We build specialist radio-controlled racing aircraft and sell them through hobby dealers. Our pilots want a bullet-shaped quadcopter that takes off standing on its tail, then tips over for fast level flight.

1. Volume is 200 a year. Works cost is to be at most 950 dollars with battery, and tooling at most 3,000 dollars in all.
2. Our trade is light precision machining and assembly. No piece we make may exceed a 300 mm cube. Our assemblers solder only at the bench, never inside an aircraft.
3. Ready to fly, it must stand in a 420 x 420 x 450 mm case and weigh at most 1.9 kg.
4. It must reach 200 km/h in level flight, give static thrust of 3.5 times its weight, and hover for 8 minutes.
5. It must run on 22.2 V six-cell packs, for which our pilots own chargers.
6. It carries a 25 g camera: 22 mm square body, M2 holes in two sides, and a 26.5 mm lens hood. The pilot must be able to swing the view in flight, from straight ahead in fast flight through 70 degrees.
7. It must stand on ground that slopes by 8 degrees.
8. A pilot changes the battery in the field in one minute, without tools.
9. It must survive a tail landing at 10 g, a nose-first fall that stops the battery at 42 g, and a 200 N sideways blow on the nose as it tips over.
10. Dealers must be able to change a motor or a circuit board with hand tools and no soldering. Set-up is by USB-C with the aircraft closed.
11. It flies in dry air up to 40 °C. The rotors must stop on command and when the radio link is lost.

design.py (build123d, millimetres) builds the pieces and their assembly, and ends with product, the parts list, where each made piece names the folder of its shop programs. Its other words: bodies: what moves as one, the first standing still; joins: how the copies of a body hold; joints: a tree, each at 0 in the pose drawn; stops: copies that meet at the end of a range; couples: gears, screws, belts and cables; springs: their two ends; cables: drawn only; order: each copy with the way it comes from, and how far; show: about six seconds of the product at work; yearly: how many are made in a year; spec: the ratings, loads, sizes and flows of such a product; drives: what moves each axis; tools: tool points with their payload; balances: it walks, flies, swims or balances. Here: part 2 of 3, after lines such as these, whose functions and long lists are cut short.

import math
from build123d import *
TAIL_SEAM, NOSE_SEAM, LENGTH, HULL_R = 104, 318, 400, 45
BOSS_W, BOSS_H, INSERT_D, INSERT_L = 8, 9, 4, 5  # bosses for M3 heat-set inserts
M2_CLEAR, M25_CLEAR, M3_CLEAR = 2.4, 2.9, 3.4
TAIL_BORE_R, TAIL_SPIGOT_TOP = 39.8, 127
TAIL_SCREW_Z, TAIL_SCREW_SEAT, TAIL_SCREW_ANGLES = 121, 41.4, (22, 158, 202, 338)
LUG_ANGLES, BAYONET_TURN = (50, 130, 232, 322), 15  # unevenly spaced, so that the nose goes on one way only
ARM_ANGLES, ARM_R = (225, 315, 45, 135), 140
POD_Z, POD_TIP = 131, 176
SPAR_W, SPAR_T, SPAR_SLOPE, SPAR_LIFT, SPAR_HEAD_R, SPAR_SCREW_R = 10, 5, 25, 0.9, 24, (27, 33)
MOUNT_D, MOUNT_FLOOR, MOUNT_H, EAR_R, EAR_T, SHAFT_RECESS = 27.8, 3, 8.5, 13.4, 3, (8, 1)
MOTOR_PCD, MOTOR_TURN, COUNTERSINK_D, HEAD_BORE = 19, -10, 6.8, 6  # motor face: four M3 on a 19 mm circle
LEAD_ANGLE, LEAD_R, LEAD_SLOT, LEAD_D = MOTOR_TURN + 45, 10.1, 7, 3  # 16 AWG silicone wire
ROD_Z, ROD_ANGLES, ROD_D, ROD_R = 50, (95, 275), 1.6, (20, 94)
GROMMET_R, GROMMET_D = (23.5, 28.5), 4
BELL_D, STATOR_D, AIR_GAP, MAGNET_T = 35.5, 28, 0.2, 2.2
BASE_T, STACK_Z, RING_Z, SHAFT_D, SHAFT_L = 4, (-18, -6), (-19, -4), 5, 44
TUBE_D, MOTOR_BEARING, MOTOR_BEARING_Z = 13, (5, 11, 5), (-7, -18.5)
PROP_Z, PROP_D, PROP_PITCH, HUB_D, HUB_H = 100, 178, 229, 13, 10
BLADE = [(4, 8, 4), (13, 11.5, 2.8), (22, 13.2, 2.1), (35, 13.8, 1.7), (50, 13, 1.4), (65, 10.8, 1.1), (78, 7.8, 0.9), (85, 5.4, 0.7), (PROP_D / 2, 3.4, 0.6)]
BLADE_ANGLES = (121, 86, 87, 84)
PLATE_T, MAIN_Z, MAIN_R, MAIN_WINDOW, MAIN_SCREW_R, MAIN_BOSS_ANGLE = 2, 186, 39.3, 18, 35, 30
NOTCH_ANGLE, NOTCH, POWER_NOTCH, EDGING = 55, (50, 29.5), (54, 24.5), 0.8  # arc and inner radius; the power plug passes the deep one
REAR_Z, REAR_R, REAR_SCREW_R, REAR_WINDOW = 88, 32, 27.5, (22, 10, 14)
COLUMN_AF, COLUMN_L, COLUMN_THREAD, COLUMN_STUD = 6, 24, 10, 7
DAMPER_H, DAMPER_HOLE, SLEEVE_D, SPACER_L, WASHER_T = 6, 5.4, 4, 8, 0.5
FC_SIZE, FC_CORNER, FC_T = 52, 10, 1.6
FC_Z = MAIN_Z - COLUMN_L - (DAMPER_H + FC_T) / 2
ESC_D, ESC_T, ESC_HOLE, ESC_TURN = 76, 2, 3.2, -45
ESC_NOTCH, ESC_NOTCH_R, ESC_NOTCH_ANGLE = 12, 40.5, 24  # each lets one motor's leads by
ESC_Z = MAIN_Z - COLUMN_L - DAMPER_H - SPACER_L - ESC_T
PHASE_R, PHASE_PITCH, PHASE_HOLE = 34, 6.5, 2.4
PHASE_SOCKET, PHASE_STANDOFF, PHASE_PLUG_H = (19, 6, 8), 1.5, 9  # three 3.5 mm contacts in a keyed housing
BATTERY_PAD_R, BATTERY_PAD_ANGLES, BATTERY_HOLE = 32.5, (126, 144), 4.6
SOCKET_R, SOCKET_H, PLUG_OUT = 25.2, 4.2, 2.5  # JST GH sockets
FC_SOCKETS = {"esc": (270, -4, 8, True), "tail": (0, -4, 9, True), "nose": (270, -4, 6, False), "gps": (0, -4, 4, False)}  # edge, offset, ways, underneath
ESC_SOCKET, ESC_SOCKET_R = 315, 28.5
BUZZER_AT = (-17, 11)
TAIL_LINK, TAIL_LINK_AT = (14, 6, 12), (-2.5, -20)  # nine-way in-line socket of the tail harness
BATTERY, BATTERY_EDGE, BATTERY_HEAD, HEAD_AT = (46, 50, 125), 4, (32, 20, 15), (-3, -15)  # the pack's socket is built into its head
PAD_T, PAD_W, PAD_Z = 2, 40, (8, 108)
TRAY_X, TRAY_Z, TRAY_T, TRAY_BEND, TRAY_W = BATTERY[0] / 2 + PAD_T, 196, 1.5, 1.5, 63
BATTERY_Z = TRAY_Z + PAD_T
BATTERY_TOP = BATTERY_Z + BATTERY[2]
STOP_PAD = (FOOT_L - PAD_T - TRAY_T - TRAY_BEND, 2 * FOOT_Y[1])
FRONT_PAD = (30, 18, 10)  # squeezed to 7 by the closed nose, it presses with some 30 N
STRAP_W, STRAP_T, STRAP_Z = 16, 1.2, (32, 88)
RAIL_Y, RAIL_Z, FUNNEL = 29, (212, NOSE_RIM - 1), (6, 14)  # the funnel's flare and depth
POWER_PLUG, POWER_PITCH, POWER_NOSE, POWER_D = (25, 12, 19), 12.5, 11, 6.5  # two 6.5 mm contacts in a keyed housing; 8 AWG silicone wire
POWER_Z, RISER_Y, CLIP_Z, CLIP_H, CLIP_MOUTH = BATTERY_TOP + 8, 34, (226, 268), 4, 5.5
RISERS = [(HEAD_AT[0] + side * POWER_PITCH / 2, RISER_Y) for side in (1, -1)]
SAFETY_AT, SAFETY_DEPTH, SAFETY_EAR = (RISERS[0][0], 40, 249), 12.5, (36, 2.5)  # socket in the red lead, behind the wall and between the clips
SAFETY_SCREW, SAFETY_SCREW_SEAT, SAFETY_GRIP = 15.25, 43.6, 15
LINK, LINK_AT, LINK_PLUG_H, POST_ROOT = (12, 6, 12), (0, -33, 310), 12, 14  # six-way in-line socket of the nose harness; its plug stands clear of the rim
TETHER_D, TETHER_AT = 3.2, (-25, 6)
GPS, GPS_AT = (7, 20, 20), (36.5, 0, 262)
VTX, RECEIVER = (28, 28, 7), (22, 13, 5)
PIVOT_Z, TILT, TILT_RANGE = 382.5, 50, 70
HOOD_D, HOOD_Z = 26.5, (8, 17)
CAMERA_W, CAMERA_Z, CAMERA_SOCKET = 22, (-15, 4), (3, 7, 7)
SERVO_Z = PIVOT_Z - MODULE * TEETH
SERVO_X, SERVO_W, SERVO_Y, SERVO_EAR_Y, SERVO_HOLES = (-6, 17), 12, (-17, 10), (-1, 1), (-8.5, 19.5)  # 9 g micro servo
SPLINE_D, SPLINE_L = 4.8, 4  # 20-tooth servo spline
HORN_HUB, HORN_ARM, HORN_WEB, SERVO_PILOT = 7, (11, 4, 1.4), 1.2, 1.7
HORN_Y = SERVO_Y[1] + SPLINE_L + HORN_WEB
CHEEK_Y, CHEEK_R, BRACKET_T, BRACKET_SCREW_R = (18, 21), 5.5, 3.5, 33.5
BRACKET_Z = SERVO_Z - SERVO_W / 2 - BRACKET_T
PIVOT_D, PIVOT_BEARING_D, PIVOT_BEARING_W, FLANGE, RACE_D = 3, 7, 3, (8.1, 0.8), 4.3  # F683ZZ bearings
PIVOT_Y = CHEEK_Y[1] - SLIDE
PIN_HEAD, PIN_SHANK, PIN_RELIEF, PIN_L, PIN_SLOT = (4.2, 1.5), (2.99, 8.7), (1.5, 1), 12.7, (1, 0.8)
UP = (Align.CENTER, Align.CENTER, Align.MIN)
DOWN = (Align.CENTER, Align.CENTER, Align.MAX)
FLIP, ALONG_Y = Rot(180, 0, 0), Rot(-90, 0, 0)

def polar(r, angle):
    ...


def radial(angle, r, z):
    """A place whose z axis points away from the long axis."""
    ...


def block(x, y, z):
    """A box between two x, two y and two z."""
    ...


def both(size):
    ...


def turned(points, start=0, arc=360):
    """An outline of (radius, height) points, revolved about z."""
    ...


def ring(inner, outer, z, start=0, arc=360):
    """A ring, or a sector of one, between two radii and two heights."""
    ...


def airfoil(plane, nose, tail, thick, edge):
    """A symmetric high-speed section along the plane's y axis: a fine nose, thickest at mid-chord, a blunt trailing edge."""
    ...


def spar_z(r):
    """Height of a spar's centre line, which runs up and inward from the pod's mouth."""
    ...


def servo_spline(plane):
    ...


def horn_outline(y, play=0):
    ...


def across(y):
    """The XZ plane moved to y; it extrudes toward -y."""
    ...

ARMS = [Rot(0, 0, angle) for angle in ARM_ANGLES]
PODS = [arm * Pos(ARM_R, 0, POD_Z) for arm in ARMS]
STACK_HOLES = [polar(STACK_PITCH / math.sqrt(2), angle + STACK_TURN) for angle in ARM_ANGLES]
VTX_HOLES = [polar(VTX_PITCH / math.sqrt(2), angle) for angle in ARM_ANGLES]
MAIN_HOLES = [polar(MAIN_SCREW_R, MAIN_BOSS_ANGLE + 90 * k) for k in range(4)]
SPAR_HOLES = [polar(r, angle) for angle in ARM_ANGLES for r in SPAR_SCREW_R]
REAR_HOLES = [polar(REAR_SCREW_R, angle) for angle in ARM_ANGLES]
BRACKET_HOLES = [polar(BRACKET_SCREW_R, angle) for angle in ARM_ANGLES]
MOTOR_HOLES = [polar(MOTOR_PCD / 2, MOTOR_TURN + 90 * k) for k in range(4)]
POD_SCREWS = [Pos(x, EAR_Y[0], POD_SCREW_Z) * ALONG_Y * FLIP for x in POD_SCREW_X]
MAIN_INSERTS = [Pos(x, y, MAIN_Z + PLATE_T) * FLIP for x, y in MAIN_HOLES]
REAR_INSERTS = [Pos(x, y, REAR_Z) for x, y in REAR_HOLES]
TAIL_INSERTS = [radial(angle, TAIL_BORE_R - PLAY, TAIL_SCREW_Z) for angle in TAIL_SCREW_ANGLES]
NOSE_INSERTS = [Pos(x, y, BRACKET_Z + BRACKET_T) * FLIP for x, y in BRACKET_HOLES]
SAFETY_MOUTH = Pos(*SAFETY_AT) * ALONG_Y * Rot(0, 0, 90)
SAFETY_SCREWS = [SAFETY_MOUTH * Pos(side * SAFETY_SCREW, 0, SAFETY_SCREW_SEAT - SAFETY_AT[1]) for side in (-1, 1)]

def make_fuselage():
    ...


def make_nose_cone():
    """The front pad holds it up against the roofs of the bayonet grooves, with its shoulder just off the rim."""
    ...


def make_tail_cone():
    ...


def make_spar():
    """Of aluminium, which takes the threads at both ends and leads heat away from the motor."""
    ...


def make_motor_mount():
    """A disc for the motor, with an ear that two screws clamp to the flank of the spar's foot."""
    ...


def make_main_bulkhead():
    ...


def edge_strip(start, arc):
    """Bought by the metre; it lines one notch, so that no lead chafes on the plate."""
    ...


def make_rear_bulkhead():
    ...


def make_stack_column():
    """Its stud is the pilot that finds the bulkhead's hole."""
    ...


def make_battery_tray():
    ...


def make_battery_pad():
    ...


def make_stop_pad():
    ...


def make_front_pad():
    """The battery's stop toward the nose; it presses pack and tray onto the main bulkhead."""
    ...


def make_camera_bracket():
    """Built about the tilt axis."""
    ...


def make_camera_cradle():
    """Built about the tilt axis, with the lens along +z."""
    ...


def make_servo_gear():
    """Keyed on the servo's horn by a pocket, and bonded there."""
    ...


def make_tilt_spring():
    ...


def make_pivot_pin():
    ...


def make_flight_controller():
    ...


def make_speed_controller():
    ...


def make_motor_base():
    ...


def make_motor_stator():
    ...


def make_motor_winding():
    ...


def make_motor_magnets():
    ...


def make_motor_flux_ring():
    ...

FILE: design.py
def make_motor_bell():
    r, rim, seat = BELL_D / 2, RING_Z[0], PROP_Z + HUB_H / 2 - POD_Z
    with BuildPart() as bell:
        add(turned([(SHAFT_D / 2, seat), (6.5, seat), (7.5, rim - 4.5), (r - 4, rim - 3.5), (r, rim - 0.5), (r, rim), (r - 2.5, rim), (r - 4, rim - 1.5),
                    (3.4, rim - 1.5), (3.4, MOTOR_BEARING_Z[1]), (SHAFT_D / 2, MOTOR_BEARING_Z[1])]))
        with PolarLocations(0, 6):
            add(ring(8, r - 3, (seat, rim), -22, 44), mode=Mode.SUBTRACT)
    return bell.part


def make_motor_shaft():
    """With its retaining clip at the top and the M5 propeller thread at the bottom."""
    top = MOTOR_BEARING_Z[0] + MOTOR_BEARING[2]
    r = SHAFT_D / 2
    return turned([(0, -SHAFT_L), (r - 0.5, -SHAFT_L), (r, 0.5 - SHAFT_L), (r, top), (3.4, top), (3.4, top + 0.8), (r, top + 0.8), (r, -0.4), (0, -0.4)])


def make_motor_bearing_inner():
    return ring(MOTOR_BEARING[0] / 2, 3.45, (0, MOTOR_BEARING[2]))


def make_motor_bearing_outer():
    return ring(3.5, MOTOR_BEARING[1] / 2, (0, MOTOR_BEARING[2]))


def propeller(hand):
    """Turns anticlockwise seen from the nose if hand is 1; the air leaves toward -z."""
    sections = []
    for r, chord, thick in BLADE:
        pitch = min(math.degrees(math.atan(PROP_PITCH / (2 * math.pi * r))), 52)
        sections.append(airfoil(Plane(Pos(r, 0, 0) * Rot(hand * (pitch - 90), 0, 0) * Plane.YZ.location), chord / 2, -chord / 2, thick, 0.3))
    with BuildPart() as blade:
        loft(sections)
    with BuildPart() as prop:
        Cylinder(HUB_D / 2, HUB_H)
        with PolarLocations(0, 2):
            add(blade.part)
        Hole(SHAFT_D / 2 + 0.02)  # the standard 5 mm hub bore
    return prop.part


def make_propeller_ccw():
    return propeller(1)


def make_propeller_cw():
    return propeller(-1)


# ---------------------------------------------------------------- bought: camera and servo
def make_camera():
    r, (back, face) = HOOD_D / 2, HOOD_Z
    with BuildPart() as camera:
        add(block(both(CAMERA_W), both(CAMERA_W), CAMERA_Z))
        chamfer(camera.edges().filter_by(Axis.Z), 1)
        add(block((CAMERA_W / 2, CAMERA_W / 2 + CAMERA_SOCKET[0]), both(CAMERA_SOCKET[1]), (CAMERA_Z[0], CAMERA_Z[0] + CAMERA_SOCKET[2])))
        add(turned([(0, CAMERA_Z[1]), (9, CAMERA_Z[1]), (9, back - 1), (r, back), (r, face - 0.6), (r - 0.6, face), (r - 1.4, face), (r - 1.6, face - 0.6), (0, face - 0.6)]))
        with Locations(Pos(0, CAMERA_W / 2, 0) * Rot(-90, 0, 0), Pos(0, -CAMERA_W / 2, 0) * Rot(90, 0, 0)):
            Hole(1, 4)  # M2
    return camera.part


def make_servo_case():
    with BuildPart() as case:
        add(block(SERVO_X, (SERVO_Y[0], SERVO_Y[1] - 4.5), both(SERVO_W)))
        add(block((SERVO_HOLES[0] - 2.2, SERVO_HOLES[1] + 2.2), SERVO_EAR_Y, both(SERVO_W)))
        with BuildSketch(across(SERVO_Y[1])):
            Circle(SERVO_W / 2 - 0.2)
            with Locations((6, 0)):
                Circle(3)
        extrude(amount=4.5)
        with BuildSketch(across(SERVO_EAR_Y[1])):
            with Locations(*[(x, 0) for x in SERVO_HOLES]):
                Circle(1.15)
        extrude(amount=2, mode=Mode.SUBTRACT)
        with BuildSketch(across(SERVO_Y[1])):
            Circle(SPLINE_D / 2 + 0.05)
        extrude(amount=6, mode=Mode.SUBTRACT)
    return case.part


def make_servo_output():
    with BuildPart() as output:
        extrude(servo_spline(across(SERVO_Y[1] + SPLINE_L)), amount=SPLINE_L, dir=(0, -1, 0))
        with BuildSketch(across(SERVO_Y[1])):
            Circle(SPLINE_D / 2)
        extrude(amount=5.9)
        with Locations(Pos(0, SERVO_Y[1] + SPLINE_L, 0) * Rot(-90, 0, 0)):
            Hole(1, 6)  # M2
    return output.part


def make_servo_horn():
    with BuildPart() as horn:
        extrude(horn_outline(HORN_Y), amount=HORN_ARM[2], dir=(0, -1, 0))
        with BuildSketch(across(HORN_Y)):
            Circle(HORN_HUB / 2)
        extrude(amount=HORN_Y - SERVO_Y[1] - 0.5)
        extrude(servo_spline(across(HORN_Y - HORN_WEB)), amount=SPLINE_L, dir=(0, -1, 0), mode=Mode.SUBTRACT)
        with Locations(Pos(0, HORN_Y, 0) * Rot(-90, 0, 0)):
            Hole(M2_CLEAR / 2)
    return horn.part


def make_pivot_bearing_inner():
    return ring(PIVOT_D / 2, RACE_D / 2, (-PIVOT_BEARING_W, 0))


def make_pivot_bearing_outer():
    inner, outer, flange = RACE_D / 2 + 0.05, PIVOT_BEARING_D / 2, FLANGE[0] / 2
    return turned([(inner, -0.3), (inner, 0.3 - PIVOT_BEARING_W), (outer - 0.5, 0.3 - PIVOT_BEARING_W), (outer - 0.5, -PIVOT_BEARING_W), (outer, -PIVOT_BEARING_W),
                   (outer, -FLANGE[1]), (flange, -FLANGE[1]), (flange, 0), (outer - 0.5, 0), (outer - 0.5, -0.3)])


# ---------------------------------------------------------------- bought: supply and radios
def cased(size, edge):
    """A unit in a case with rounded upright edges, standing on z = 0."""
    with BuildPart() as unit:
        Box(*size, align=UP)
        fillet(unit.edges().filter_by(Axis.Z), edge)
    return unit.part


def make_battery():
    with BuildPart() as pack:
        add(cased(BATTERY, BATTERY_EDGE))
        fillet(pack.edges().group_by(Axis.Z)[-1], 2)
    return pack.part


def make_battery_strap():
    front, back = -BATTERY[0] / 2, TRAY_X + TRAY_T
    with BuildPart() as strap:
        with BuildSketch() as loop:
            with Locations(((front + back) / 2, 0)):
                Rectangle(back - front + 2 * STRAP_T, BATTERY[1] + 2 * STRAP_T)
            fillet(loop.vertices().group_by(Axis.X)[0], BATTERY_EDGE + STRAP_T)
            fillet(loop.vertices().group_by(Axis.X)[-1], STRAP_T)
            RectangleRounded(*BATTERY[:2], BATTERY_EDGE, mode=Mode.SUBTRACT)
            Rectangle(back, BATTERY[1], align=(Align.MIN, Align.CENTER), mode=Mode.SUBTRACT)
        extrude(amount=STRAP_W / 2, both=True)
    return strap.part


def keyed_nose(size, length, tight=0):
    """The part of a plug that enters its socket; one end is bevelled as a key."""
    with BuildPart() as nose:
        Box(size[0] - 2 + tight, size[1] - 2 + tight, length, align=DOWN)
        chamfer(nose.edges().filter_by(Axis.Z).group_by(Axis.X)[-1], size[1] / 5)
    return nose.part


def inline_socket(size, edge=1):
    with BuildPart() as socket:
        add(cased(size, edge))
        add(Pos(0, 0, size[2]) * keyed_nose(size, size[2] / 2), mode=Mode.SUBTRACT)
    return socket.part


def inline_plug(size, height, edge=1, nose=None):
    with BuildPart() as plug:
        add([cased((*size[:2], height), edge), keyed_nose(size, nose or size[2] / 2, 0.04)])
    return plug.part


POWER_MOUTH = Pos(HEAD_AT[0], HEAD_AT[1] + BATTERY_HEAD[1] / 2, POWER_Z) * ALONG_Y


def make_power_socket():
    """The head of the pack, with the power socket in one side and the JST XH balance socket in the other."""
    with BuildPart() as head:
        add(cased(BATTERY_HEAD, 2))
        add(Pos(-HEAD_AT[0], -HEAD_AT[1], -BATTERY_TOP) * POWER_MOUTH * keyed_nose(POWER_PLUG, POWER_NOSE), mode=Mode.SUBTRACT)
        with Locations((0, -BATTERY_HEAD[1] / 2, BATTERY_HEAD[2] / 2)):
            Box(18, 6, 4.5, align=(Align.CENTER, Align.MIN, Align.CENTER), mode=Mode.SUBTRACT)
    return head.part


def make_safety_socket():
    """Its mouth is at z = 0; the two halves of the red lead enter at its ends, under the ears."""
    ear_l, ear_t = SAFETY_EAR
    with BuildPart() as socket:
        Box(POWER_PLUG[0], POWER_PLUG[1], SAFETY_DEPTH, align=DOWN)
        Box(ear_l, POWER_PLUG[1], ear_t, align=DOWN)
        add(keyed_nose(POWER_PLUG, POWER_NOSE), mode=Mode.SUBTRACT)
        with Locations((-SAFETY_SCREW, 0, 0), (SAFETY_SCREW, 0, 0)):
            Cylinder(1, ear_t, align=DOWN, mode=Mode.SUBTRACT)  # M2
    return socket.part


def make_motor_socket():
    """Stands on the shoulders of its three solder pins."""
    with BuildPart() as socket:
        add(Pos(0, 0, PHASE_STANDOFF) * inline_socket(PHASE_SOCKET, 2))
        with GridLocations(PHASE_PITCH, 0, 3, 1):
            Cylinder(2, PHASE_STANDOFF, align=UP)
            Cylinder(PHASE_HOLE / 2 - 0.1, ESC_T + 0.5, align=DOWN)
    return socket.part


def board_socket(ways):
    """A JST GH socket with its keyed plug in it; the mouth is at x = 0 and faces +x."""
    width = 1.25 * (ways - 1)
    with BuildPart() as socket:
        add(block((-4.1, 0), both(width + 4.5), (0, SOCKET_H)))
        add(block((0, PLUG_OUT), both(width + 2.5), (0.6, SOCKET_H - 0.6)))
    return socket.part


def make_usb_socket():
    with BuildPart() as socket:  # USB-C receptacle
        with BuildSketch(Plane.YZ):
            with Locations((0, 1.6)):
                RectangleRounded(8.9, 3.2, 1.2)
        extrude(amount=-7.3)
        with BuildSketch(Plane.YZ):
            with Locations((0, 1.6)):
                RectangleRounded(8.3, 2.6, 1)
                Rectangle(6.7, 0.7, mode=Mode.SUBTRACT)
        extrude(amount=-6.2, mode=Mode.SUBTRACT)
    return socket.part


def make_capacitor():
    return turned([(0, 0), (7.5, 0), (8, 0.5), (8, 2), (7.5, 2.8), (8, 3.6), (8, 24.5), (7.5, 25), (0, 25)])


def make_buzzer():
    with BuildPart() as buzzer:
        add(cased((8.5, 8.5, 4), 1))
        with Locations((0, 0, 4)):
            Hole(0.8, 1)
    return buzzer.part


def make_video_transmitter():
    with BuildPart() as unit:
        add(cased(VTX, 2))
        with Locations(*[(x, y, VTX[2]) for x, y in VTX_HOLES]):
            Hole(1, 5)  # M2
    return unit.part


def make_video_antenna():
    return turned([(0, -60), (5, -60), (6.5, -58), (6.5, -47), (1.8, -43), (1.8, -9), (4, -9), (4, 0), (0, 0)])


def make_antenna_rod():
    with BuildPart() as rod:
        Cylinder(ROD_D / 2, ROD_R[1] - ROD_R[0], align=UP)
        fillet(rod.edges().sort_by(Axis.Z)[-1], 0.5)
    return rod.part


def grommet(bore, hole, grip, flange_d, flange_h):
    """A rubber grommet on z = 0, for a wall of thickness grip."""
    top = grip + flange_h
    return turned([(bore / 2, -flange_h), (flange_d / 2, -flange_h), (flange_d / 2, 0), (hole / 2, 0), (hole / 2, grip), (flange_d / 2, grip), (flange_d / 2, top), (bore / 2, top)])


# ---------------------------------------------------------------- bought: fasteners
def screw(d, length, head_d, head_h, key, button=False):
    r = head_d / 2
    head = [(r, 0.15 * head_h), (0.9 * r, 0.45 * head_h), (0.7 * r, 0.8 * head_h), (0.45 * r, head_h)] if button else [(r, 0.9 * head_h), (0.92 * r, head_h)]
    with BuildPart() as part:
        add(turned([(0, -length), (0.38 * d, -length), (d / 2, 0.12 * d - length), (d / 2, 0), (r, 0), *head, (0, head_h)]))
        with BuildSketch(Plane.XY.offset(head_h)):
            RegularPolygon(key / 2, 6, major_radius=False)
        extrude(amount=-0.55 * head_h, mode=Mode.SUBTRACT)
    return part.part


def make_motor_screw():
    with BuildPart() as part:
        add(turned([(0, -6), (1.2, -6), (1.5, -5.7), (1.5, -1.86), (3.36, 0), (0, 0)]))
        with BuildSketch():
            RegularPolygon(1, 6, major_radius=False)
        extrude(amount=-1.1, mode=Mode.SUBTRACT)
    return part.part


def lock_nut(d, flats, body, height):
    with BuildPart() as nut:
        with BuildSketch():
            RegularPolygon(flats / 2, 6, major_radius=False)
        extrude(amount=body)
        add(turned([(0, body), (0.47 * flats, body), (0.4 * flats, height), (0, height)]))
        Hole(d / 2)
    return nut.part


# ---------------------------------------------------------------- where things sit
CW, CCW = (0, 2), (1, 3)  # neighbours turn opposite ways, so that their torques cancel
ROTORS = [Pos(*polar(ARM_R, arm), POD_Z) * Rot(0, 0, blade) for arm, blade in zip(ARM_ANGLES, BLADE_ANGLES)]
PROP_SEAT = Pos(0, 0, PROP_Z - POD_Z)
TILTED = Pos(0, 0, PIVOT_Z) * Rot(0, -TILT, 0)
SERVO_TURNED = Pos(0, 0, SERVO_Z) * Rot(0, TILT - TILT_RANGE / 2, 0)
PIVOTS = [Pos(0, side * PIVOT_Y, PIVOT_Z) * Rot(-90 * side, 0, 0) for side in (1, -1)]
ESC = Pos(0, 0, ESC_Z) * Rot(0, 0, ESC_TURN)
FC_FACES = {False: Pos(0, 0, FC_Z + FC_T), True: Pos(0, 0, FC_Z) * FLIP}
SOCKETS = {name: Rot(0, 0, edge) * Pos(SOCKET_R, offset) * FC_FACES[under] for name, (edge, offset, _, under) in FC_SOCKETS.items()}
SOCKETS["stack"] = ESC * Rot(0, 0, ESC_SOCKET) * Pos(ESC_SOCKET_R, 0, ESC_T)
PHASE_SOCKETS = [arm * Pos(PHASE_R, 0, ESC_Z) * Rot(0, 0, 90) * FLIP for arm in ARMS]
PHASE_MOUTH = PHASE_STANDOFF + PHASE_SOCKET[2]
TAIL_SOCKET = Pos(TAIL_LINK_AT[0] - TAIL_LINK[2], TAIL_LINK_AT[1], REAR_Z + PLATE_T + TAIL_LINK[1] / 2) * Plane.YZ.location

if __name__ == "__main__":
    fuselage, nose_cone, tail_cone = make_fuselage(), make_nose_cone(), make_tail_cone()
    spar, mount, column, pin = make_spar(), make_motor_mount(), make_stack_column(), make_pivot_pin()
    base, stator, winding, magnets = make_motor_base(), make_motor_stator(), make_motor_winding(), make_motor_magnets()
    flux_ring, bell, shaft = make_motor_flux_ring(), make_motor_bell(), make_motor_shaft()
    motor_inner, motor_outer = make_motor_bearing_inner(), make_motor_bearing_outer()
    prop_cw, prop_ccw, prop_nut = make_propeller_cw(), make_propeller_ccw(), lock_nut(SHAFT_D, 8, 4.7, 6.2)
    pivot_inner, pivot_outer = make_pivot_bearing_inner(), make_pivot_bearing_outer()
    strap, rod, socket_8 = make_battery_strap(), make_antenna_rod(), board_socket(8)
    motor_socket, motor_plug = make_motor_socket(), inline_plug(PHASE_SOCKET, PHASE_PLUG_H, 2)
    damper = grommet(SLEEVE_D, DAMPER_HOLE, FC_T, 7.5, (DAMPER_H - FC_T) / 2)  # as squeezed, by a tenth
    sleeve, edging, servo_screw = ring(1.6, SLEEVE_D / 2, (0, DAMPER_H)), edge_strip(NOTCH_ANGLE + 90, NOTCH[0]), screw(2.2, 6.5, 4.2, 1.8, 1.5)
    rod_grommet = grommet(ROD_D - 0.3, GROMMET_D, GROMMET_R[1] - GROMMET_R[0], 6, 1)
    spacer, washer = ring(1.6, 3, (0, SPACER_L)), ring(1.6, 3.5, (0, WASHER_T))
    lead_sleeve = ring(LEAD_SLOT / 2 - 0.25, LEAD_SLOT / 2 - 0.02, (STACK_Z[1] + 1.4, MOUNT_FLOOR + 0.5))
    insert_m3 = ring(1.5, INSERT_D / 2, (-INSERT_L, 0))
    button_m3x6, button_m3x8, motor_screw, nut_m3 = screw(3, 6, 5.7, 1.65, 2, True), screw(3, 8, 5.7, 1.65, 2, True), make_motor_screw(), lock_nut(3, 5.5, 2.4, 4)
    cap_m3x25, cap_m25x8, cap_m2x6 = screw(3, 25, 5.5, 3, 2.5), screw(2.5, 8, 4.5, 2.5, 2), screw(2, 6, 3.8, 2, 1.5)

    assembly = Compound(children=[
        Location() * fuselage,  # Fuselage-1
        Location() * nose_cone,  # Nose cone-1
        Location() * tail_cone,  # Tail cone-1
        *[place * insert_m3 for place in MAIN_INSERTS + REAR_INSERTS + TAIL_INSERTS + NOSE_INSERTS],  # Insert M3
        Pos(0, 0, MAIN_Z) * make_main_bulkhead(),  # Main bulkhead-1
        *[Pos(0, 0, MAIN_Z) * Rot(0, 0, 90 * k) * edging for k in range(3)],  # Edge strip
        Pos(0, 0, MAIN_Z) * edge_strip(NOTCH_ANGLE, POWER_NOTCH[0]),  # Long edge strip-1
        *[Pos(x, y, MAIN_Z) * FLIP * button_m3x6 for x, y in MAIN_HOLES],  # Bulkhead screw
        *[pod * spar for pod in PODS],  # Spar
        *[Pos(x, y, MAIN_Z + PLATE_T) * cap_m25x8 for x, y in SPAR_HOLES],  # Spar screw
        *[pod * mount for pod in PODS],  # Motor mount
        *[pod * Pos(*polar(LEAD_R, LEAD_ANGLE)) * lead_sleeve for pod in PODS],  # Lead sleeve
        *[pod * place * cap_m25x8 for pod in PODS for place in POD_SCREWS],  # Pod screw
        *[pod * Pos(x, y, MOUNT_FLOOR - 0.04) * motor_screw for pod in PODS for x, y in MOTOR_HOLES],  # Motor screw
        *[pod * base for pod in PODS],  # Motor base
        *[pod * Rot(0, 0, MOTOR_TURN + 15) * stator for pod in PODS],  # Motor stator
        *[pod * Rot(0, 0, MOTOR_TURN + 15) * winding for pod in PODS],  # Motor winding
        *[pod * Pos(0, 0, z) * motor_outer for pod in PODS for z in MOTOR_BEARING_Z],  # Motor bearing outer ring
        *[pod * Pos(0, 0, z) * motor_inner for pod in PODS for z in MOTOR_BEARING_Z],  # Motor bearing inner ring
        *[rotor * shaft for rotor in ROTORS],  # Motor shaft
        *[rotor * bell for rotor in ROTORS],  # Motor bell
        *[rotor * flux_ring for rotor in ROTORS],  # Motor flux ring
        *[rotor * magnets for rotor in ROTORS],  # Motor magnets
        *[ROTORS[k] * PROP_SEAT * prop_cw for k in CW],  # Propeller CW
        *[ROTORS[k] * PROP_SEAT * prop_ccw for k in CCW],  # Propeller CCW
        *[rotor * PROP_SEAT * Pos(0, 0, -HUB_H / 2) * FLIP * prop_nut for rotor in ROTORS],  # Propeller nut
        *[Pos(x, y, MAIN_Z - COLUMN_L) * column for x, y in STACK_HOLES],  # Stack column
        *[Pos(x, y, MAIN_Z + PLATE_T) * nut_m3 for x, y in STACK_HOLES],  # Column nut
        Pos(0, 0, FC_Z) * make_flight_controller(),  # Flight controller-1
        *[Pos(x, y, FC_Z) * damper for x, y in STACK_HOLES],  # Stack damper
        *[Pos(x, y, MAIN_Z - COLUMN_L - DAMPER_H) * sleeve for x, y in STACK_HOLES],  # Damper sleeve
        *[Pos(x, y, ESC_Z + ESC_T) * spacer for x, y in STACK_HOLES],  # Stack spacer
        ESC * make_speed_controller(),  # Speed controller-1
        *[Pos(x, y, ESC_Z - WASHER_T) * washer for x, y in STACK_HOLES],  # Stack washer
        *[Pos(x, y, ESC_Z - WASHER_T) * FLIP * cap_m3x25 for x, y in STACK_HOLES],  # Stack bolt
        ESC * FLIP * make_capacitor(),  # Capacitor-1
        *[SOCKETS[name] * socket_8 for name in ("esc", "stack")],  # Socket 8-way
        SOCKETS["nose"] * board_socket(6),  # Socket 6-way-1
        SOCKETS["gps"] * board_socket(4),  # Socket 4-way-1
        SOCKETS["tail"] * board_socket(9),  # Socket 9-way-1
        Rot(0, 0, 180) * Pos(FC_SIZE / 2, 0) * FC_FACES[True] * make_usb_socket(),  # USB socket-1
        Pos(*BUZZER_AT) * FC_FACES[True] * make_buzzer(),  # Buzzer-1
        *[place * motor_socket for place in PHASE_SOCKETS],  # Motor socket
        *[place * Pos(0, 0, PHASE_MOUTH) * motor_plug for place in PHASE_SOCKETS],  # Motor plug
        Pos(*HEAD_AT, BATTERY_TOP) * make_power_socket(),  # Power socket-1
        POWER_MOUTH * inline_plug(POWER_PLUG, POWER_PLUG[2], 3, POWER_NOSE),  # Power plug-1
        SAFETY_MOUTH * make_safety_socket(),  # Safety socket-1
        *[place * cap_m2x6 for place in SAFETY_SCREWS],  # Safety screw
        SAFETY_MOUTH * Pos(0, 0, HULL_R - SAFETY_AT[1]) * inline_plug(POWER_PLUG, SAFETY_GRIP, 3, POWER_NOSE + HULL_R - SAFETY_AT[1]),  # Safety plug-1
        TAIL_SOCKET * inline_socket(TAIL_LINK),  # Tail socket-1
        TAIL_SOCKET * Pos(0, 0, TAIL_LINK[2]) * inline_plug(TAIL_LINK, LINK_PLUG_H),  # Tail plug-1
        Pos(*LINK_AT) * inline_socket(LINK),  # Nose socket-1
        Pos(*LINK_AT) * Pos(0, 0, LINK[2]) * inline_plug(LINK, LINK_PLUG_H),  # Nose plug-1
        Pos(*GPS_AT) * cased(GPS, 0.5),  # Satellite receiver-1
        Pos(TRAY_X, 0, TRAY_Z) * make_battery_tray(),  # Battery tray-1
        Pos(TRAY_X - PAD_T, 0, TRAY_Z + sum(PAD_Z) / 2) * Plane.YZ.location * make_battery_pad(),  # Battery pad-1
        Pos(TRAY_X - PAD_T - STOP_PAD[0] / 2, 0, TRAY_Z) * make_stop_pad(),  # Stop pad-1
        Pos(*HEAD_AT, BRACKET_Z - FRONT_PAD[2]) * make_front_pad(),  # Front pad-1
        Pos(0, 0, BATTERY_Z) * make_battery(),  # Battery-1

        *[Pos(0, 0, TRAY_Z + z) * strap for z in STRAP_Z],  # Battery strap
        Pos(0, 0, REAR_Z) * make_rear_bulkhead(),  # Rear bulkhead-1
        *[Pos(x, y, REAR_Z + PLATE_T) * button_m3x6 for x, y in REAR_HOLES],  # Bulkhead screw
        Pos(0, 0, REAR_Z - VTX[2]) * make_video_transmitter(),  # Video transmitter-1
        Pos(0, 0, REAR_Z - VTX[2]) * make_video_antenna(),  # Video antenna-1
        *[Pos(x, y, REAR_Z + PLATE_T) * cap_m2x6 for x, y in VTX_HOLES],  # Screw M2
        Pos(0, 0, REAR_Z + PLATE_T) * cased(RECEIVER, 1),  # Radio receiver-1
        *[radial(angle, GROMMET_R[0], ROD_Z) * rod_grommet for angle in ROD_ANGLES],  # Antenna grommet
        *[radial(angle, ROD_R[0], ROD_Z) * rod for angle in ROD_ANGLES],  # Antenna rod
        *[radial(angle, TAIL_SCREW_SEAT, TAIL_SCREW_Z) * button_m3x6 for angle in TAIL_SCREW_ANGLES],  # Tail screw
        Pos(0, 0, PIVOT_Z) * make_camera_bracket(),  # Camera bracket-1
        *[Pos(x, y, BRACKET_Z) * FLIP * button_m3x8 for x, y in BRACKET_HOLES],  # Bracket screw
        Pos(0, 0, SERVO_Z) * make_servo_case(),  # Servo case-1
        *[Pos(x, SERVO_EAR_Y[1], SERVO_Z) * ALONG_Y * servo_screw for x in SERVO_HOLES],  # Servo screw
        SERVO_TURNED * make_servo_output(),  # Servo output-1
        SERVO_TURNED * make_servo_horn(),  # Servo horn-1
        SERVO_TURNED * make_servo_gear(),  # Servo gear-1
        Pos(0, HORN_Y, SERVO_Z) * ALONG_Y * cap_m2x6,  # Screw M2-5
        TILTED * make_camera_cradle(),  # Camera cradle-1
        TILTED * make_camera(),  # Camera-1
        Pos(0, 0, PIVOT_Z) * make_tilt_spring(),  # Tilt spring-1
        *[place * pivot_outer for place in PIVOTS],  # Pivot bearing outer ring
        *[place * pivot_inner for place in PIVOTS],  # Pivot bearing inner ring
        *[place * pin for place in PIVOTS],  # Pivot pin
    ])


# ---------------------------------------------------------------- product
def copies(piece, first, last=None):
    return [f"{piece}-{n}" for n in range(first, (last or first) + 1)]


def point(place, x=0, y=0, z=0):
    return [round(v, 2) for v in (place * Pos(x, y, z)).position]


def way(place, x=0, y=0, z=0):
    return [round(v, 3) for v in ((place * Pos(x, y, z)).position - place.position).normalized()]


def tapped(d, pitch, start, end, male=False):
    return {"male": male, "d": d, "pitch": pitch, "from": list(start), "to": list(end)}


SHELL, BLACK = "#252a35 plastic", "black plastic"
MOTOR = "brushless outrunner motor 2812, 1100 rpm/V, 22.2 V 900 W"
SERVO = "metal-geared micro servo 9 g, 5 V 3 W"
VIDEO = "5.8 GHz video transmitter 9 V 2 W with stub antenna"
PIVOT_BEARING = "flanged ball bearing F683ZZ 3x7x3"
PACK = "lithium polymer battery 6S 22.2 V 4000 mAh 100C, with end plate and built-in 200 A socket"

pieces = {
    "Fuselage": {"folder": "fuselage", "material": "PA12", "finish": SHELL},
    "Nose cone": {"folder": "nose_cone", "material": "PA12", "finish": SHELL},
    "Tail cone": {"folder": "tail_cone", "material": "PA12", "finish": SHELL},
    "Camera bracket": {"folder": "camera_bracket", "material": "PA12", "finish": BLACK},
    "Camera cradle": {"folder": "camera_cradle", "material": "PA12", "finish": BLACK},
    "Servo gear": {"folder": "servo_gear", "material": "PA12", "finish": BLACK},
    "Pivot pin": {"folder": "pivot_pin", "material": "stainless steel 303", "finish": "stainless steel",
                  "threads": [tapped(2, 0.4, (0, 0, -PIN_SHANK[1] - PIN_RELIEF[1]), (0, 0, -PIN_L), male=True)]},
    "Tilt spring": {"folder": "tilt_spring", "material": "stainless spring steel 301", "finish": "stainless steel", "flexible": True},
    "Spar": {"folder": "spar", "material": "aluminium 7075-T6", "finish": "aluminium"},
    "Motor mount": {"folder": "motor_mount", "material": "aluminium 6061-T6", "finish": "black anodised aluminium"},
    "Main bulkhead": {"folder": "main_bulkhead", "material": "aluminium 6061-T6", "finish": "black anodised aluminium"},
    "Rear bulkhead": {"folder": "rear_bulkhead", "material": "aluminium 6061-T6", "finish": "black anodised aluminium"},
    "Stack column": {"folder": "stack_column", "material": "aluminium 6061-T6", "finish": "aluminium",
                     "threads": [tapped(3, 0.5, (0, 0, COLUMN_L + 1), (0, 0, COLUMN_L + COLUMN_STUD), male=True)]},
    "Battery tray": {"folder": "battery_tray", "material": "aluminium 5052-H32", "finish": "aluminium"},
    "Battery pad": {"folder": "battery_pad", "material": "foam", "finish": "dark grey foam"},
    "Stop pad": {"folder": "stop_pad", "material": "foam", "finish": "dark grey foam"},
    "Front pad": {"folder": "front_pad", "material": "foam", "finish": "dark grey foam"},
    "Flight controller": {"folder": "flight_controller", "material": "FR4"},
    "Speed controller": {"folder": "speed_controller", "material": "FR4"},
    "Motor base": {"bought": MOTOR, "material": "aluminium", "finish": "black anodised aluminium", "grams": 6, "threads": [tapped(3, 0.5, (x, y, 0), (x, y, -BASE_T)) for x, y in MOTOR_HOLES]},
    "Motor stator": {"bought": MOTOR, "material": "electrical steel", "finish": "#4a5a48 paint", "grams": 22},
    "Motor winding": {"bought": MOTOR, "material": "copper", "finish": "copper", "grams": 12},
    "Motor bearing outer ring": {"bought": MOTOR, "material": "steel", "finish": "steel", "grams": 1.3},
    "Motor bearing inner ring": {"bought": MOTOR, "material": "steel", "finish": "steel", "grams": 0.7},
    "Motor shaft": {"bought": MOTOR, "material": "steel", "finish": "steel", "grams": 6, "threads": [tapped(5, 0.8, (0, 0, PROP_Z - POD_Z), (0, 0, -SHAFT_L), male=True)]},
    "Motor bell": {"bought": MOTOR, "material": "aluminium", "finish": "aluminium", "grams": 5},
    "Motor flux ring": {"bought": MOTOR, "material": "steel", "finish": "steel", "grams": 12},
    "Motor magnets": {"bought": MOTOR, "material": "neodymium", "finish": "nickel", "grams": 13},
    "Propeller CW": {"bought": "two-blade propeller 7 x 9 inch, clockwise", "material": "PA6-GF30", "finish": "#c4c8d0 plastic", "grams": 8},
    "Propeller CCW": {"bought": "two-blade propeller 7 x 9 inch, anticlockwise", "material": "PA6-GF30", "finish": "#c4c8d0 plastic", "grams": 8},
    "Propeller nut": {"bought": "ISO7040 M5"},
    "Camera": {"bought": "FPV camera 22 mm with hooded lens, 9 V 1 W", "material": "aluminium", "finish": "#1b1e28 paint", "grams": 25,
               "threads": [tapped(2, 0.4, (0, side * CAMERA_W / 2, 0), (0, side * (CAMERA_W / 2 - 4), 0)) for side in (1, -1)]},
    "Servo case": {"bought": SERVO, "material": "ABS", "finish": "black plastic", "grams": 12},
    "Servo output": {"bought": SERVO, "material": "brass", "finish": "brass", "grams": 1, "threads": [tapped(2, 0.4, (0, SERVO_Y[1] + SPLINE_L, 0), (0, SERVO_Y[1] + SPLINE_L - 6, 0))]},
    "Servo horn": {"bought": "single-arm servo horn 11 mm, 20-tooth spline", "material": "ABS", "finish": "white plastic", "grams": 0.2},
    "Pivot bearing outer ring": {"bought": PIVOT_BEARING, "material": "steel", "finish": "steel", "grams": 0.4},
    "Pivot bearing inner ring": {"bought": PIVOT_BEARING, "material": "steel", "finish": "steel", "grams": 0.15},
    "Battery": {"bought": PACK, "material": "PVC", "finish": "#2d5fa8 plastic", "grams": 600},
    "Battery strap": {"bought": "hook-and-loop battery strap 16 x 250", "material": "fabric", "finish": "red fabric", "grams": 4},
    "Power socket": {"bought": PACK, "material": "PA6", "finish": BLACK, "grams": 14},
    "Power plug": {"bought": "polarised plug, two 6.5 mm bullet contacts for 8 AWG, 200 A continuous", "material": "PA6", "finish": "green plastic", "grams": 12},
    "Safety socket": {"bought": "panel socket, two 6.5 mm bullet contacts with side entry for 8 AWG, 200 A continuous", "material": "PA6", "finish": BLACK, "grams": 12,
                      "threads": [tapped(2, 0.4, (side * SAFETY_SCREW, 0, 0), (side * SAFETY_SCREW, 0, -SAFETY_EAR[1])) for side in (-1, 1)]},
    "Safety plug": {"bought": "safety plug, two bridged 6.5 mm bullet contacts, 200 A continuous", "material": "PA6", "finish": "red plastic", "grams": 12},
    "Motor socket": {"bought": "keyed board socket, three 3.5 mm bullet contacts, 45 A continuous", "material": "PA6", "finish": "yellow plastic", "grams": 3},
    "Motor plug": {"bought": "keyed plug, three releasable 3.5 mm bullet contacts, 45 A continuous", "material": "PA6", "finish": "yellow plastic", "grams": 3},
    "Tail socket": {"bought": "keyed in-line socket, 9-way, 2 A", "material": "PA6", "finish": "white plastic", "grams": 1.2},
    "Tail plug": {"bought": "keyed in-line plug, 9-way, 2 A", "material": "PA6", "finish": "white plastic", "grams": 1.2},
    "Nose socket": {"bought": "keyed in-line socket, 6-way, 2 A", "material": "PA6", "finish": "white plastic", "grams": 1},
    "Nose plug": {"bought": "keyed in-line plug, 6-way, 2 A", "material": "PA6", "finish": "white plastic", "grams": 1},
    "Socket 9-way": {"bought": "JST GH board connector with plug, 9-way", "material": "PA6", "finish": "white plastic", "grams": 0.5},
    "Socket 8-way": {"bought": "JST GH board connector with plug, 8-way", "material": "PA6", "finish": "white plastic", "grams": 0.5},
    "Socket 6-way": {"bought": "JST GH board connector with plug, 6-way", "material": "PA6", "finish": "white plastic", "grams": 0.4},
    "Socket 4-way": {"bought": "JST GH board connector with plug, 4-way", "material": "PA6", "finish": "white plastic", "grams": 0.3},
    "USB socket": {"bought": "USB-C receptacle, 16-pin", "material": "stainless steel", "finish": "steel", "grams": 0.8},
    "Buzzer": {"bought": "magnetic buzzer 8.5 mm, 5 V, surface mount", "material": "PPS", "finish": BLACK, "grams": 0.7},
    "Capacitor": {"bought": "electrolytic capacitor 1000 uF 50 V, low ESR, 16 x 25", "material": "aluminium", "finish": BLACK, "grams": 8},
    "Satellite receiver": {"bought": "GNSS receiver module with patch antenna, 5 V 0.2 W", "material": "ceramic", "finish": "#b9a583 plastic", "grams": 7},
    "Radio receiver": {"bought": "diversity radio control receiver, 5 V 0.5 W", "material": "ABS", "finish": BLACK, "grams": 3},
    "Video transmitter": {"bought": VIDEO, "material": "aluminium", "finish": "red anodised aluminium", "grams": 11,
                          "threads": [tapped(2, 0.4, (x, y, VTX[2]), (x, y, VTX[2] - 5)) for x, y in VTX_HOLES]},
    "Video antenna": {"bought": VIDEO, "material": "ABS", "finish": BLACK, "grams": 5},
    "Antenna rod": {"bought": "sleeved coaxial whip antenna 1.6 x 74", "material": "PVC", "finish": BLACK, "grams": 1},
    "Antenna grommet": {"bought": "rubber grommet 1.6 x 4", "material": "rubber", "finish": "black rubber", "grams": 0.2},
    "Lead sleeve": {"bought": MOTOR, "material": "PVC", "finish": BLACK, "grams": 0.1},
    "Stack damper": {"bought": "silicone damping grommet 4 x 7.5 x 6.6", "material": "silicone", "finish": "#5aa7d0 rubber", "grams": 0.2},
    "Damper sleeve": {"bought": "stainless spacer tube 3.2 x 4 x 6", "material": "stainless steel", "finish": "steel", "grams": 0.2},
    "Edge strip": {"bought": "self-adhesive U-section edge strip for 2 mm sheet", "material": "rubber", "finish": "black rubber", "grams": 0.3},
    "Long edge strip": {"bought": "self-adhesive U-section edge strip for 2 mm sheet, long cut", "material": "rubber", "finish": "black rubber", "grams": 0.4},
    "Stack spacer": {"bought": "aluminium spacer 3.2 x 6 x 8", "material": "aluminium", "finish": "aluminium", "grams": 0.45},
    "Stack washer": {"bought": "ISO7089 M3"},
    "Stack bolt": {"bought": "ISO4762 M3x25"},
    "Insert M3": {"bought": "INSERT M3x5"},
    "Servo screw": {"bought": "TAPPING 2.2x6.5"},
    "Bulkhead screw": {"bought": "ISO7380 M3x6"},
    "Column nut": {"bought": "ISO10511 M3"},
    "Tail screw": {"bought": "ISO7380 M3x6", "finish": "blackened steel"},
    "Motor screw": {"bought": "ISO10642 M3x6"},
    "Bracket screw": {"bought": "ISO7380 M3x8"},
    "Pod screw": {"bought": "ISO4762 M2.5x8", "finish": "blackened steel"},
    "Spar screw": {"bought": "ISO4762 M2.5x8"},
    "Screw M2": {"bought": "ISO4762 M2x6"},
    "Safety screw": {"bought": "ISO4762 M2x6"},
}

PROPELLERS = ["Propeller CW-1", "Propeller CCW-1", "Propeller CW-2", "Propeller CCW-2"]


def motor_fixed(n):
    return [f"Motor base-{n}", f"Motor stator-{n}", f"Motor winding-{n}", f"Lead sleeve-{n}", *copies("Motor bearing outer ring", 2 * n - 1, 2 * n)]


def motor_turning(n):
    return [f"Motor shaft-{n}", f"Motor bell-{n}", f"Motor flux ring-{n}", f"Motor magnets-{n}", *copies("Motor bearing inner ring", 2 * n - 1, 2 * n)]


def put(names, side=(0, 0, 1), travel=20):
    return {"put": [names] if isinstance(names, str) else names, "from": list(side), "travel": travel}


def outward(angle):
    return [round(v, 3) for v in (*polar(1, angle), 0)]


BELOW = (0, 0, -1)


def rotor_steps(n):
    """Spar, then the motor on its mount, then the two screws that clamp the mount to the spar."""
    arm = ARMS[n - 1]
    return [
        put(f"Spar-{n}", way(arm, 1, 0, -math.tan(math.radians(SPAR_SLOPE))), 150),
        put(copies("Spar screw", 2 * n - 1, 2 * n), travel=145),
        {"group": f"motor {n}", "steps": [{"put": motor_fixed(n) + motor_turning(n)}, put(f"Motor mount-{n}"), put(copies("Motor screw", 4 * n - 3, 4 * n))]},
        put(f"@motor {n}", BELOW, 40),
        put(copies("Pod screw", 2 * n - 1, 2 * n), way(arm, y=-1), 20),
    ]


# Nothing is soldered in the hull. The speed controller gets its sockets and power leads on the bench, over a preheater.
# The red lead brings the safety socket with it, end on through the deep notch.
# Each motor's contacts are drawn singly through the arm, out of the tail, and clicked into their plug there; the stack slides in past these leads.
# The looms of nose and satellite receiver are long enough to be plugged in, or pulled, with the stack outside the tail.
order = [
    {"put": ["Fuselage-1"]},
    put(copies("Insert M3", 1, 4), BELOW, 100),
    {"group": "main frame", "steps": [
        {"put": ["Main bulkhead-1"]},
        *[put(name, outward(NOTCH_ANGLE + NOTCH[0] / 2 + 90 * k)) for k, name in enumerate(["Long edge strip-1", *copies("Edge strip", 1, 3)])]]},
    put("@main frame", BELOW, 100),
    put(copies("Bulkhead screw", 1, 4), BELOW, 100),
    *[step for n in (1, 2, 3, 4) for step in rotor_steps(n)],
    put(["Nose socket-1", "Satellite receiver-1"], travel=65),
    {"group": "flight controller", "steps": [
        {"put": ["Flight controller-1"]},
        put(["Socket 6-way-1", "Socket 4-way-1"]),
        put(["Socket 8-way-1", "Socket 9-way-1", "USB socket-1", "Buzzer-1"], BELOW),
        put(copies("Stack damper", 1, 4)),
        put(copies("Damper sleeve", 1, 4))]},
    {"group": "stack", "steps": [
        {"put": ["Speed controller-1"]},
        put("Socket 8-way-2"),
        put(["Capacitor-1", *copies("Motor socket", 1, 4)], BELOW),
        put(copies("Stack washer", 1, 4), BELOW),
        put(copies("Stack bolt", 1, 4), BELOW, 35),
        put(copies("Stack spacer", 1, 4), travel=30),
        put("@flight controller", travel=30),
        put(copies("Stack column", 1, 4))]},
    put("@stack", BELOW, 100),
    put(copies("Column nut", 1, 4), travel=145),
    {"put": ["Safety socket-1"], "path": [[0, -13, 0], [0, 0, 110]]},
    put(copies("Safety screw", 1, 2), (0, 1, 0), 15),
    put(copies("Motor plug", 1, 4), BELOW, 45),
    {"group": "radio deck", "steps": [
        {"put": ["Rear bulkhead-1"]},
        put(["Video transmitter-1", "Video antenna-1"], BELOW),
        put(copies("Screw M2", 1, 4)),
        put(["Radio receiver-1", "Tail socket-1"])]},
    {"group": "tail", "steps": [
        {"put": ["Tail cone-1"]},
        put(copies("Insert M3", 5, 8), travel=50),
        *[put(f"Insert M3-{9 + k}", outward(angle), 12) for k, angle in enumerate(TAIL_SCREW_ANGLES)],
        *[put(f"Antenna grommet-{k + 1}", outward(angle), 15) for k, angle in enumerate(ROD_ANGLES)],
        *[put(f"Antenna rod-{k + 1}", outward(angle), 20) for k, angle in enumerate(ROD_ANGLES)],
        put("@radio deck", travel=115),
        put(copies("Bulkhead screw", 5, 8), travel=50),
        {"put": ["Tail plug-1"], "path": [[TAIL_LINK[2] / 2 + 0.5, 0, 0], [0, 0, 45]]}]},
    put("@tail", BELOW, 50),
    *[put(f"Tail screw-{k + 1}", outward(angle), 12) for k, angle in enumerate(TAIL_SCREW_ANGLES)],
    {"group": "battery", "steps": [
        {"put": ["Battery tray-1"]},
        put("Battery pad-1", (-1, 0, 0), 45),
        put("Stop pad-1"),
        put(["Battery-1", "Power socket-1"], (-1, 0, 0), 45),
        {"put": copies("Battery strap", 1, 2), "in_place": "threaded"}]},
    put("@battery", travel=145),
    put("Power plug-1", (0, 1, 0), 35),
    put("Nose plug-1"),
    {"group": "servo", "steps": [{"put": ["Servo case-1", "Servo output-1"]}, *[put(name, (0, 1, 0)) for name in ("Servo horn-1", "Servo gear-1", "Screw M2-5")]]},
    {"group": "camera", "steps": [{"put": ["Camera cradle-1"]}, put("Camera-1", way(TILTED, z=1), 30), put("Tilt spring-1", (0, -1, 0))]},
    {"group": "tilt unit", "steps": [
        {"put": ["Camera bracket-1"]},
        {"put": ["@servo"], "path": [[0, 0, 10], [45, 0, 0]]},
        put(copies("Servo screw", 1, 2), (0, 1, 0), 35),
        put("@camera", travel=35),
        *[put([f"Pivot bearing outer ring-{n}", f"Pivot bearing inner ring-{n}"], (0, side, 0), 12) for n, side in ((1, 1), (2, -1))],
        *[put(f"Pivot pin-{n}", (0, side, 0)) for n, side in ((1, 1), (2, -1))],
        put("Front pad-1", BELOW)]},
    {"group": "nose", "steps": [
        {"put": ["Nose cone-1"]},
        put(copies("Insert M3", 13, 16), BELOW, 50),
        put("@tilt unit", BELOW, 105),
        put(copies("Bracket screw", 1, 4), BELOW, 50)]},
    {**put("@nose", travel=45), "turn": {"at": [0, 0, NOSE_SEAM], "axis": [0, 0, 1], "angle": -BAYONET_TURN}},
    put(PROPELLERS, BELOW, 25),
    put(copies("Propeller nut", 1, 4), BELOW, 15),
    put("Safety plug-1", (0, 1, 0), 30),
]

# Every screw that enters metal, and both pivot pins, take medium thread locker; it is not listed as a join
joins = [
    # The knurled inserts are melted in with a hot tip, not pressed cold
    *[[name, "Fuselage-1", "press"] for name in copies("Insert M3", 1, 4)],
    *[[name, "Tail cone-1", "press"] for name in copies("Insert M3", 5, 12)],
    *[[name, "Nose cone-1", "press"] for name in copies("Insert M3", 13, 16)],
    *[[name, "Camera bracket-1", "press"] for name in copies("Pivot bearing outer ring", 1, 2)],
    *[[f"Antenna rod-{n}", f"Antenna grommet-{n}", "press"] for n in (1, 2)],
    # Epoxy
    *[[name, "Fuselage-1", "glue"] for name in [*copies("Spar", 1, 4), "Nose socket-1"]],
    ["Servo gear-1", "Servo horn-1", "glue"],
    # Adhesive tape or backing, which peels off for a change; its thickness is not drawn
    ["Satellite receiver-1", "Fuselage-1", "glue"],
    *[[name, "Main bulkhead-1", "glue"] for name in ["Long edge strip-1", *copies("Edge strip", 1, 3)]],
    *[[name, "Battery tray-1", "glue"] for name in ("Battery pad-1", "Stop pad-1")],
    ["Front pad-1", "Camera bracket-1", "glue"],
    *[[name, "Rear bulkhead-1", "glue"] for name in ("Radio receiver-1", "Tail socket-1")],
    # Each JST socket is one piece with its plug, which unlatches and pulls out
    *[[name, "Flight controller-1", "solder"] for name in ("Socket 9-way-1", "Socket 8-way-1", "Socket 6-way-1", "Socket 4-way-1", "USB socket-1", "Buzzer-1")],
    *[[name, "Speed controller-1", "solder"] for name in ["Socket 8-way-2", "Capacitor-1", *copies("Motor socket", 1, 4)]],
    # The straps close by hook and loop round battery and tray
    *[[name, "Battery-1", "tie"] for name in copies("Battery strap", 1, 2)],
    # The plugs hold by their sprung contacts and are pulled by hand
    *[[f"{name} plug-1", f"{name} socket-1", "press"] for name in ("Power", "Safety", "Nose", "Tail")],
    *[[f"Motor plug-{n}", f"Motor socket-{n}", "press"] for n in (1, 2, 3, 4)],
    # Four bayonet lugs hold the nose on; only the latch that locks their turn snaps
    ["Nose cone-1", "Fuselage-1", "snap"],
]

# Rails
#   22.2 V, 120 A steady and 160 A for ten seconds: battery, 200 A plug and two 8 AWG leads, the red one through the safety plug, to the speed controller and its capacitor.
#     As on all racing aircraft this rail has no fuse, which would stop every rotor. Pulling the safety plug, from outside the closed hull, cuts off everything.
#   22.2 V, 2 A fuse on the speed controller: feed of the flight controller.
#   10 V and 3.3 V, 0.2 A each: step-down converters on the speed controller, for its gate drivers and controller chips.
#   9 V, 0.6 A: step-down converter on the flight controller, for the camera and the video transmitter.
#   5 V, 0.6 A: step-down converter on the flight controller, for the servo alone; it limits itself at 1.2 A, so a stall or a short leaves the aircraft flying.
#   5 V, 1 A: step-down converter on the flight controller, for both receivers, the buzzer and the 3.3 V rail. USB feeds it through a diode, and charges nothing.
#   3.3 V, 0.25 A: regulator on the flight controller, for its processor, gyroscope, barometer, display chip and log memory.
# Loads
#   Rotors 1 to 4, 30 A steady and 40 A peak each: one bridge of the speed controller, by a motor plug and three 16 AWG leads through the arm; the idle phase gives the rotor's position.
#   Speed controller: throttle signals and current reading by the 8-way stack cable, which also feeds the flight controller.
#   Tilt servo (with its potentiometer) and camera: the 6-way nose cable, parted at the nose plug.
#   Radio receiver and video transmitter: the 9-way tail cable, parted at the tail plug; two coaxial leads join the antenna rods to the radio receiver.
#   Satellite receiver: a 4-way cable.
# Stop: the arming switch on the pilot's radio, or loss of the link, makes the flight controller switch off all four bridges.
HERE = Location()
RISING, FALLING, ALONG_X, SIDEWAYS = (0, 0, 1), (0, 0, -1), (1, 0, 0), (0, 1, 0)


def via(at, heading, place=HERE, body="airframe"):
    return [body, point(place, *at), way(place, *heading)]


def cable(d, colour, *through):
    return {"d": d, "finish": f"{colour} rubber", "through": list(through)}


def loom(colours, first_side, last_side, *through):
    """28 AWG wires side by side along one way; the row starts along first_side, follows the bends and ends along last_side."""
    sides = [Vector(first_side)]
    for before, after in zip(through, through[1:]):
        a, b = Vector(before[2]), Vector(after[2])
        sides.append(sides[-1].rotate(Axis((0, 0, 0), a.cross(b)), a.get_angle(b)) if a.cross(b).length > 0.01 else sides[-1])
    sides[-1] = Vector(last_side) * math.copysign(1, sides[-1].dot(Vector(last_side)))
    wires = []
    for k, colour in enumerate(colours.split()):
        shift = (k - (len(colours.split()) - 1) / 2) * 0.95
        wires.append(cable(0.9, colour, *[[body, [round(v, 2) for v in Vector(at) + side * shift], heading] for (body, at, heading), side in zip(through, sides)]))
    return wires


def at_plug(name, leaving=True):
    return via((PLUG_OUT, 0, SOCKET_H / 2), (1 if leaving else -1, 0, 0), SOCKETS[name])


def motor_lead(arm, k):
    """From the winding through mount, pod and arm, down past the main bulkhead and the speed controller, and up into its plug."""
    pod, lift, across_row = arm * Pos(ARM_R, 0, POD_Z), (LEAD_D + 0.2) * k, (k - 1) * LEAD_D
    slope, notch = math.tan(math.radians(SPAR_SLOPE)), arm * Rot(0, 0, ESC_NOTCH_ANGLE)
    x, y = (a + b for a, b in zip(polar(LEAD_R, LEAD_ANGLE), polar(1.75, (180, 300, 60)[k])))
    pin, plug_end = (k - 1) * PHASE_PITCH, ESC_Z - PHASE_MOUTH - PHASE_PLUG_H
    return cable(LEAD_D, "black",
                 via((x, y, STACK_Z[1] + 1.4), RISING, pod), via((x, y, MOUNT_FLOOR + lift / 3), RISING, pod),
                 via((x - 7, y * 0.6, 11.5 + lift), (-1, -0.3, 0.7), pod), via((-14, 0, spar_z(ARM_R - 14) - POD_Z + 9.2 + lift), (-1, 0, slope), pod),
                 via((60, 0, spar_z(60) + 10 + lift), (-1, 0, slope), arm), via((45, 0, MAIN_Z + 3 + lift), (-1, 0.15, 0.55), arm),
                 via((38, 6, MAIN_Z + 6 + lift), (-0.3, 1, -0.15), arm), via((38.5, across_row, MAIN_Z - 2), FALLING, notch),
                 via((39, across_row, ESC_Z + ESC_T), FALLING, notch), via((PHASE_R - 15.5, pin + 11, plug_end - 4), (-0.15, -0.1, -1), arm),
                 via((PHASE_R - 8, pin + 5.5, plug_end - 14), (15.5, -11, 0), arm), via((PHASE_R, pin, plug_end - 4), RISING, arm), via((PHASE_R, pin, plug_end), RISING, arm))


def power_lead(colour, pad_angle, riser):
    """One pole: from the speed controller, clear of the flight controller and up the wall in its clips, to the plug on top of the pack; the safety socket parts the red one."""
    pad, (x, y) = polar(BATTERY_PAD_R, pad_angle + ESC_TURN), riser
    plug_y = HEAD_AT[1] + BATTERY_HEAD[1] / 2 + POWER_PLUG[2]
    lower = [via((*pad, ESC_Z + ESC_T), RISING), via((pad[0] - 0.5, y + 1, FC_Z + 8), RISING), via((pad[0] - 0.5, y + 1, MAIN_Z + 4), RISING), via((x, y, CLIP_Z[0]), RISING)]
    upper = [via((x, y, POWER_Z - (y - plug_y)), RISING), via((x, plug_y, POWER_Z), (0, -1, 0))]
    if colour == "red":
        ends = [via((x, y, SAFETY_AT[2] + side * POWER_PLUG[0] / 2), RISING) for side in (-1, 1)]
        return [cable(POWER_D, colour, *lower, ends[0]), cable(POWER_D, colour, ends[1], *upper)]
    return [cable(POWER_D, colour, *lower, *upper)]


def slack_loop(socket, height):
    """From a socket of the flight controller, to and fro under the main bulkhead and up through its notch; it lets the stack out of the tail."""
    edge, offset, *_ = FC_SOCKETS[socket]
    side = Rot(0, 0, edge)
    points = [((SOCKET_R + PLUG_OUT + 4, offset, (FC_Z + FC_T + SOCKET_H / 2 + height) / 2), RISING), ((SOCKET_R, offset, height), (-1, 0, 0)), ((-10, offset, height), (-1, 0, 0)),
              ((-13, offset, height + 3), RISING), ((-10, offset, height + 6), ALONG_X), ((SOCKET_R + 4, offset, height + 6), ALONG_X), ((MAIN_SCREW_R, offset / 2, MAIN_Z + 4), RISING)]
    return [at_plug(socket), *[via(at, heading, side) for at, heading in points]]


NOSE_PLUG_TOP = LINK_AT[2] + LINK[2] + LINK_PLUG_H
LOOM_Y = LINK_AT[1] - LINK[1] / 2 - 2.5
RECEIVER_Z, TAIL_LINK_Z = REAR_Z + PLATE_T + RECEIVER[2] / 2, REAR_Z + PLATE_T + TAIL_LINK[1] / 2
TETHER_TOP = BRACKET_Z + BRACKET_T + 2
cables = [
    *[motor_lead(arm, k) for arm in ARMS for k in range(3)],
    *[lead for pole in zip(("red", "black"), BATTERY_PAD_ANGLES, RISERS) for lead in power_lead(*pole)],
    *loom("red black white white white white yellow green", ALONG_X, ALONG_X, at_plug("esc"), via((-2, -35.5, FC_Z - 5), (0.3, 0, -1)), at_plug("stack", False)),
    *loom("red black yellow red brown orange", ALONG_X, ALONG_X, *slack_loop("nose", FC_Z + 10), via((0, LOOM_Y, CLIP_Z[0]), RISING), via((0, LOOM_Y, CLIP_Z[1] + CLIP_H), RISING),
          via((0, LINK_AT[1], RAIL_Z[1] - POST_ROOT), RISING), via(LINK_AT, RISING)),
    *loom("red black yellow white", SIDEWAYS, SIDEWAYS, *slack_loop("gps", FC_Z + 18.5), via((GPS_AT[0], 0, GPS_AT[2] - 20), RISING), via(GPS_AT, RISING)),
    # The tail's loom lies in a loop over the radio deck, so that the tail draws off far enough to be unplugged
    *loom("red black yellow black white red black green blue", SIDEWAYS, SIDEWAYS, at_plug("tail"), via((40, 0, ESC_Z + 4), FALLING), via((40, 1, ESC_Z - 1), FALLING),
          via((35.5, 2, TAIL_SPIGOT_TOP), FALLING), via((28, 2, TAIL_SEAM + 4), (-1, 0, 0)), via((-16, 0, TAIL_SEAM + 4), (-1, 0, 0)), via((-20, -1, TAIL_SEAM), FALLING),
          via((-16, -2, TAIL_SEAM - 4), ALONG_X), via((16, -14, TAIL_SEAM - 4), ALONG_X), via((20.5, -18, TAIL_LINK_Z + 3.5), FALLING), via((0, 0, TAIL_LINK[2] + LINK_PLUG_H), FALLING, TAIL_SOCKET)),
    *loom("red black green blue", SIDEWAYS, SIDEWAYS, via((2.5, 0, 0), FALLING, TAIL_SOCKET), via((-19, -9.5, TAIL_LINK_Z), SIDEWAYS), via((-RECEIVER[0] / 2, -1, RECEIVER_Z), ALONG_X)),
    *loom("red black yellow black white", SIDEWAYS, SIDEWAYS, via((-2.5, 0, 0), FALLING, TAIL_SOCKET), via((-24, -12, TAIL_LINK_Z + 3), (-0.2, 1, 0)),
          via((-REAR_WINDOW[0], -2, REAR_Z), FALLING), via((-VTX[0] / 2, -2, REAR_Z - 5), ALONG_X)),
    *[cable(1.2, "black", via((RECEIVER[0] / 2, 3 * side, RECEIVER_Z), ALONG_X), via((20, 3 * side, REAR_Z - 3), FALLING), via((11, 8 * side, ROD_Z + 14), (-0.5, 0.1 * side, -1)),
            via((0, 0, -6), (0, 0, 1), radial(angle, ROD_R[0], ROD_Z)), via((0, 0, 0), (0, 0, 1), radial(angle, ROD_R[0], ROD_Z))) for side, angle in zip((1, -1), ROD_ANGLES)],
    # The nose's six wires hang beside the battery in one sleeve, which lets the nose lift by 120 mm; they part above the bracket
    cable(TETHER_D, "black", via((0, LINK_AT[1], NOSE_PLUG_TOP), RISING), via((-10, LINK_AT[1], NOSE_PLUG_TOP + 9), (-1, 0.1, 0)), via((-23, -28.5, NOSE_PLUG_TOP - 1), (-0.6, 0.5, -0.7)),
          via((-31, -15, NOSE_SEAM - 8), (0, 0.15, -1)), via((-31, -4, NOSE_SEAM - 20), SIDEWAYS), via((-30, TETHER_AT[1] + 1, NOSE_SEAM - 8), RISING),
          via((*TETHER_AT, BRACKET_Z), RISING), via((*TETHER_AT, TETHER_TOP), RISING)),
    *loom("red black yellow", SIDEWAYS, ALONG_X, via((CAMERA_W / 2 + CAMERA_SOCKET[0] / 2, 0, CAMERA_Z[0]), FALLING, TILTED, "camera"), via((29, 4, SERVO_Z + 14), (0.1, 0.4, -1)),
          via((19, 20, SERVO_Z + 6), (-0.8, 0.8, 0)), via((0, 27, SERVO_Z + 7), (-1, 0, 0)), via((-19, 17, SERVO_Z + 6), (-0.6, -1, -0.2)), via((TETHER_AT[0], TETHER_AT[1] + 0.5, TETHER_TOP), FALLING)),
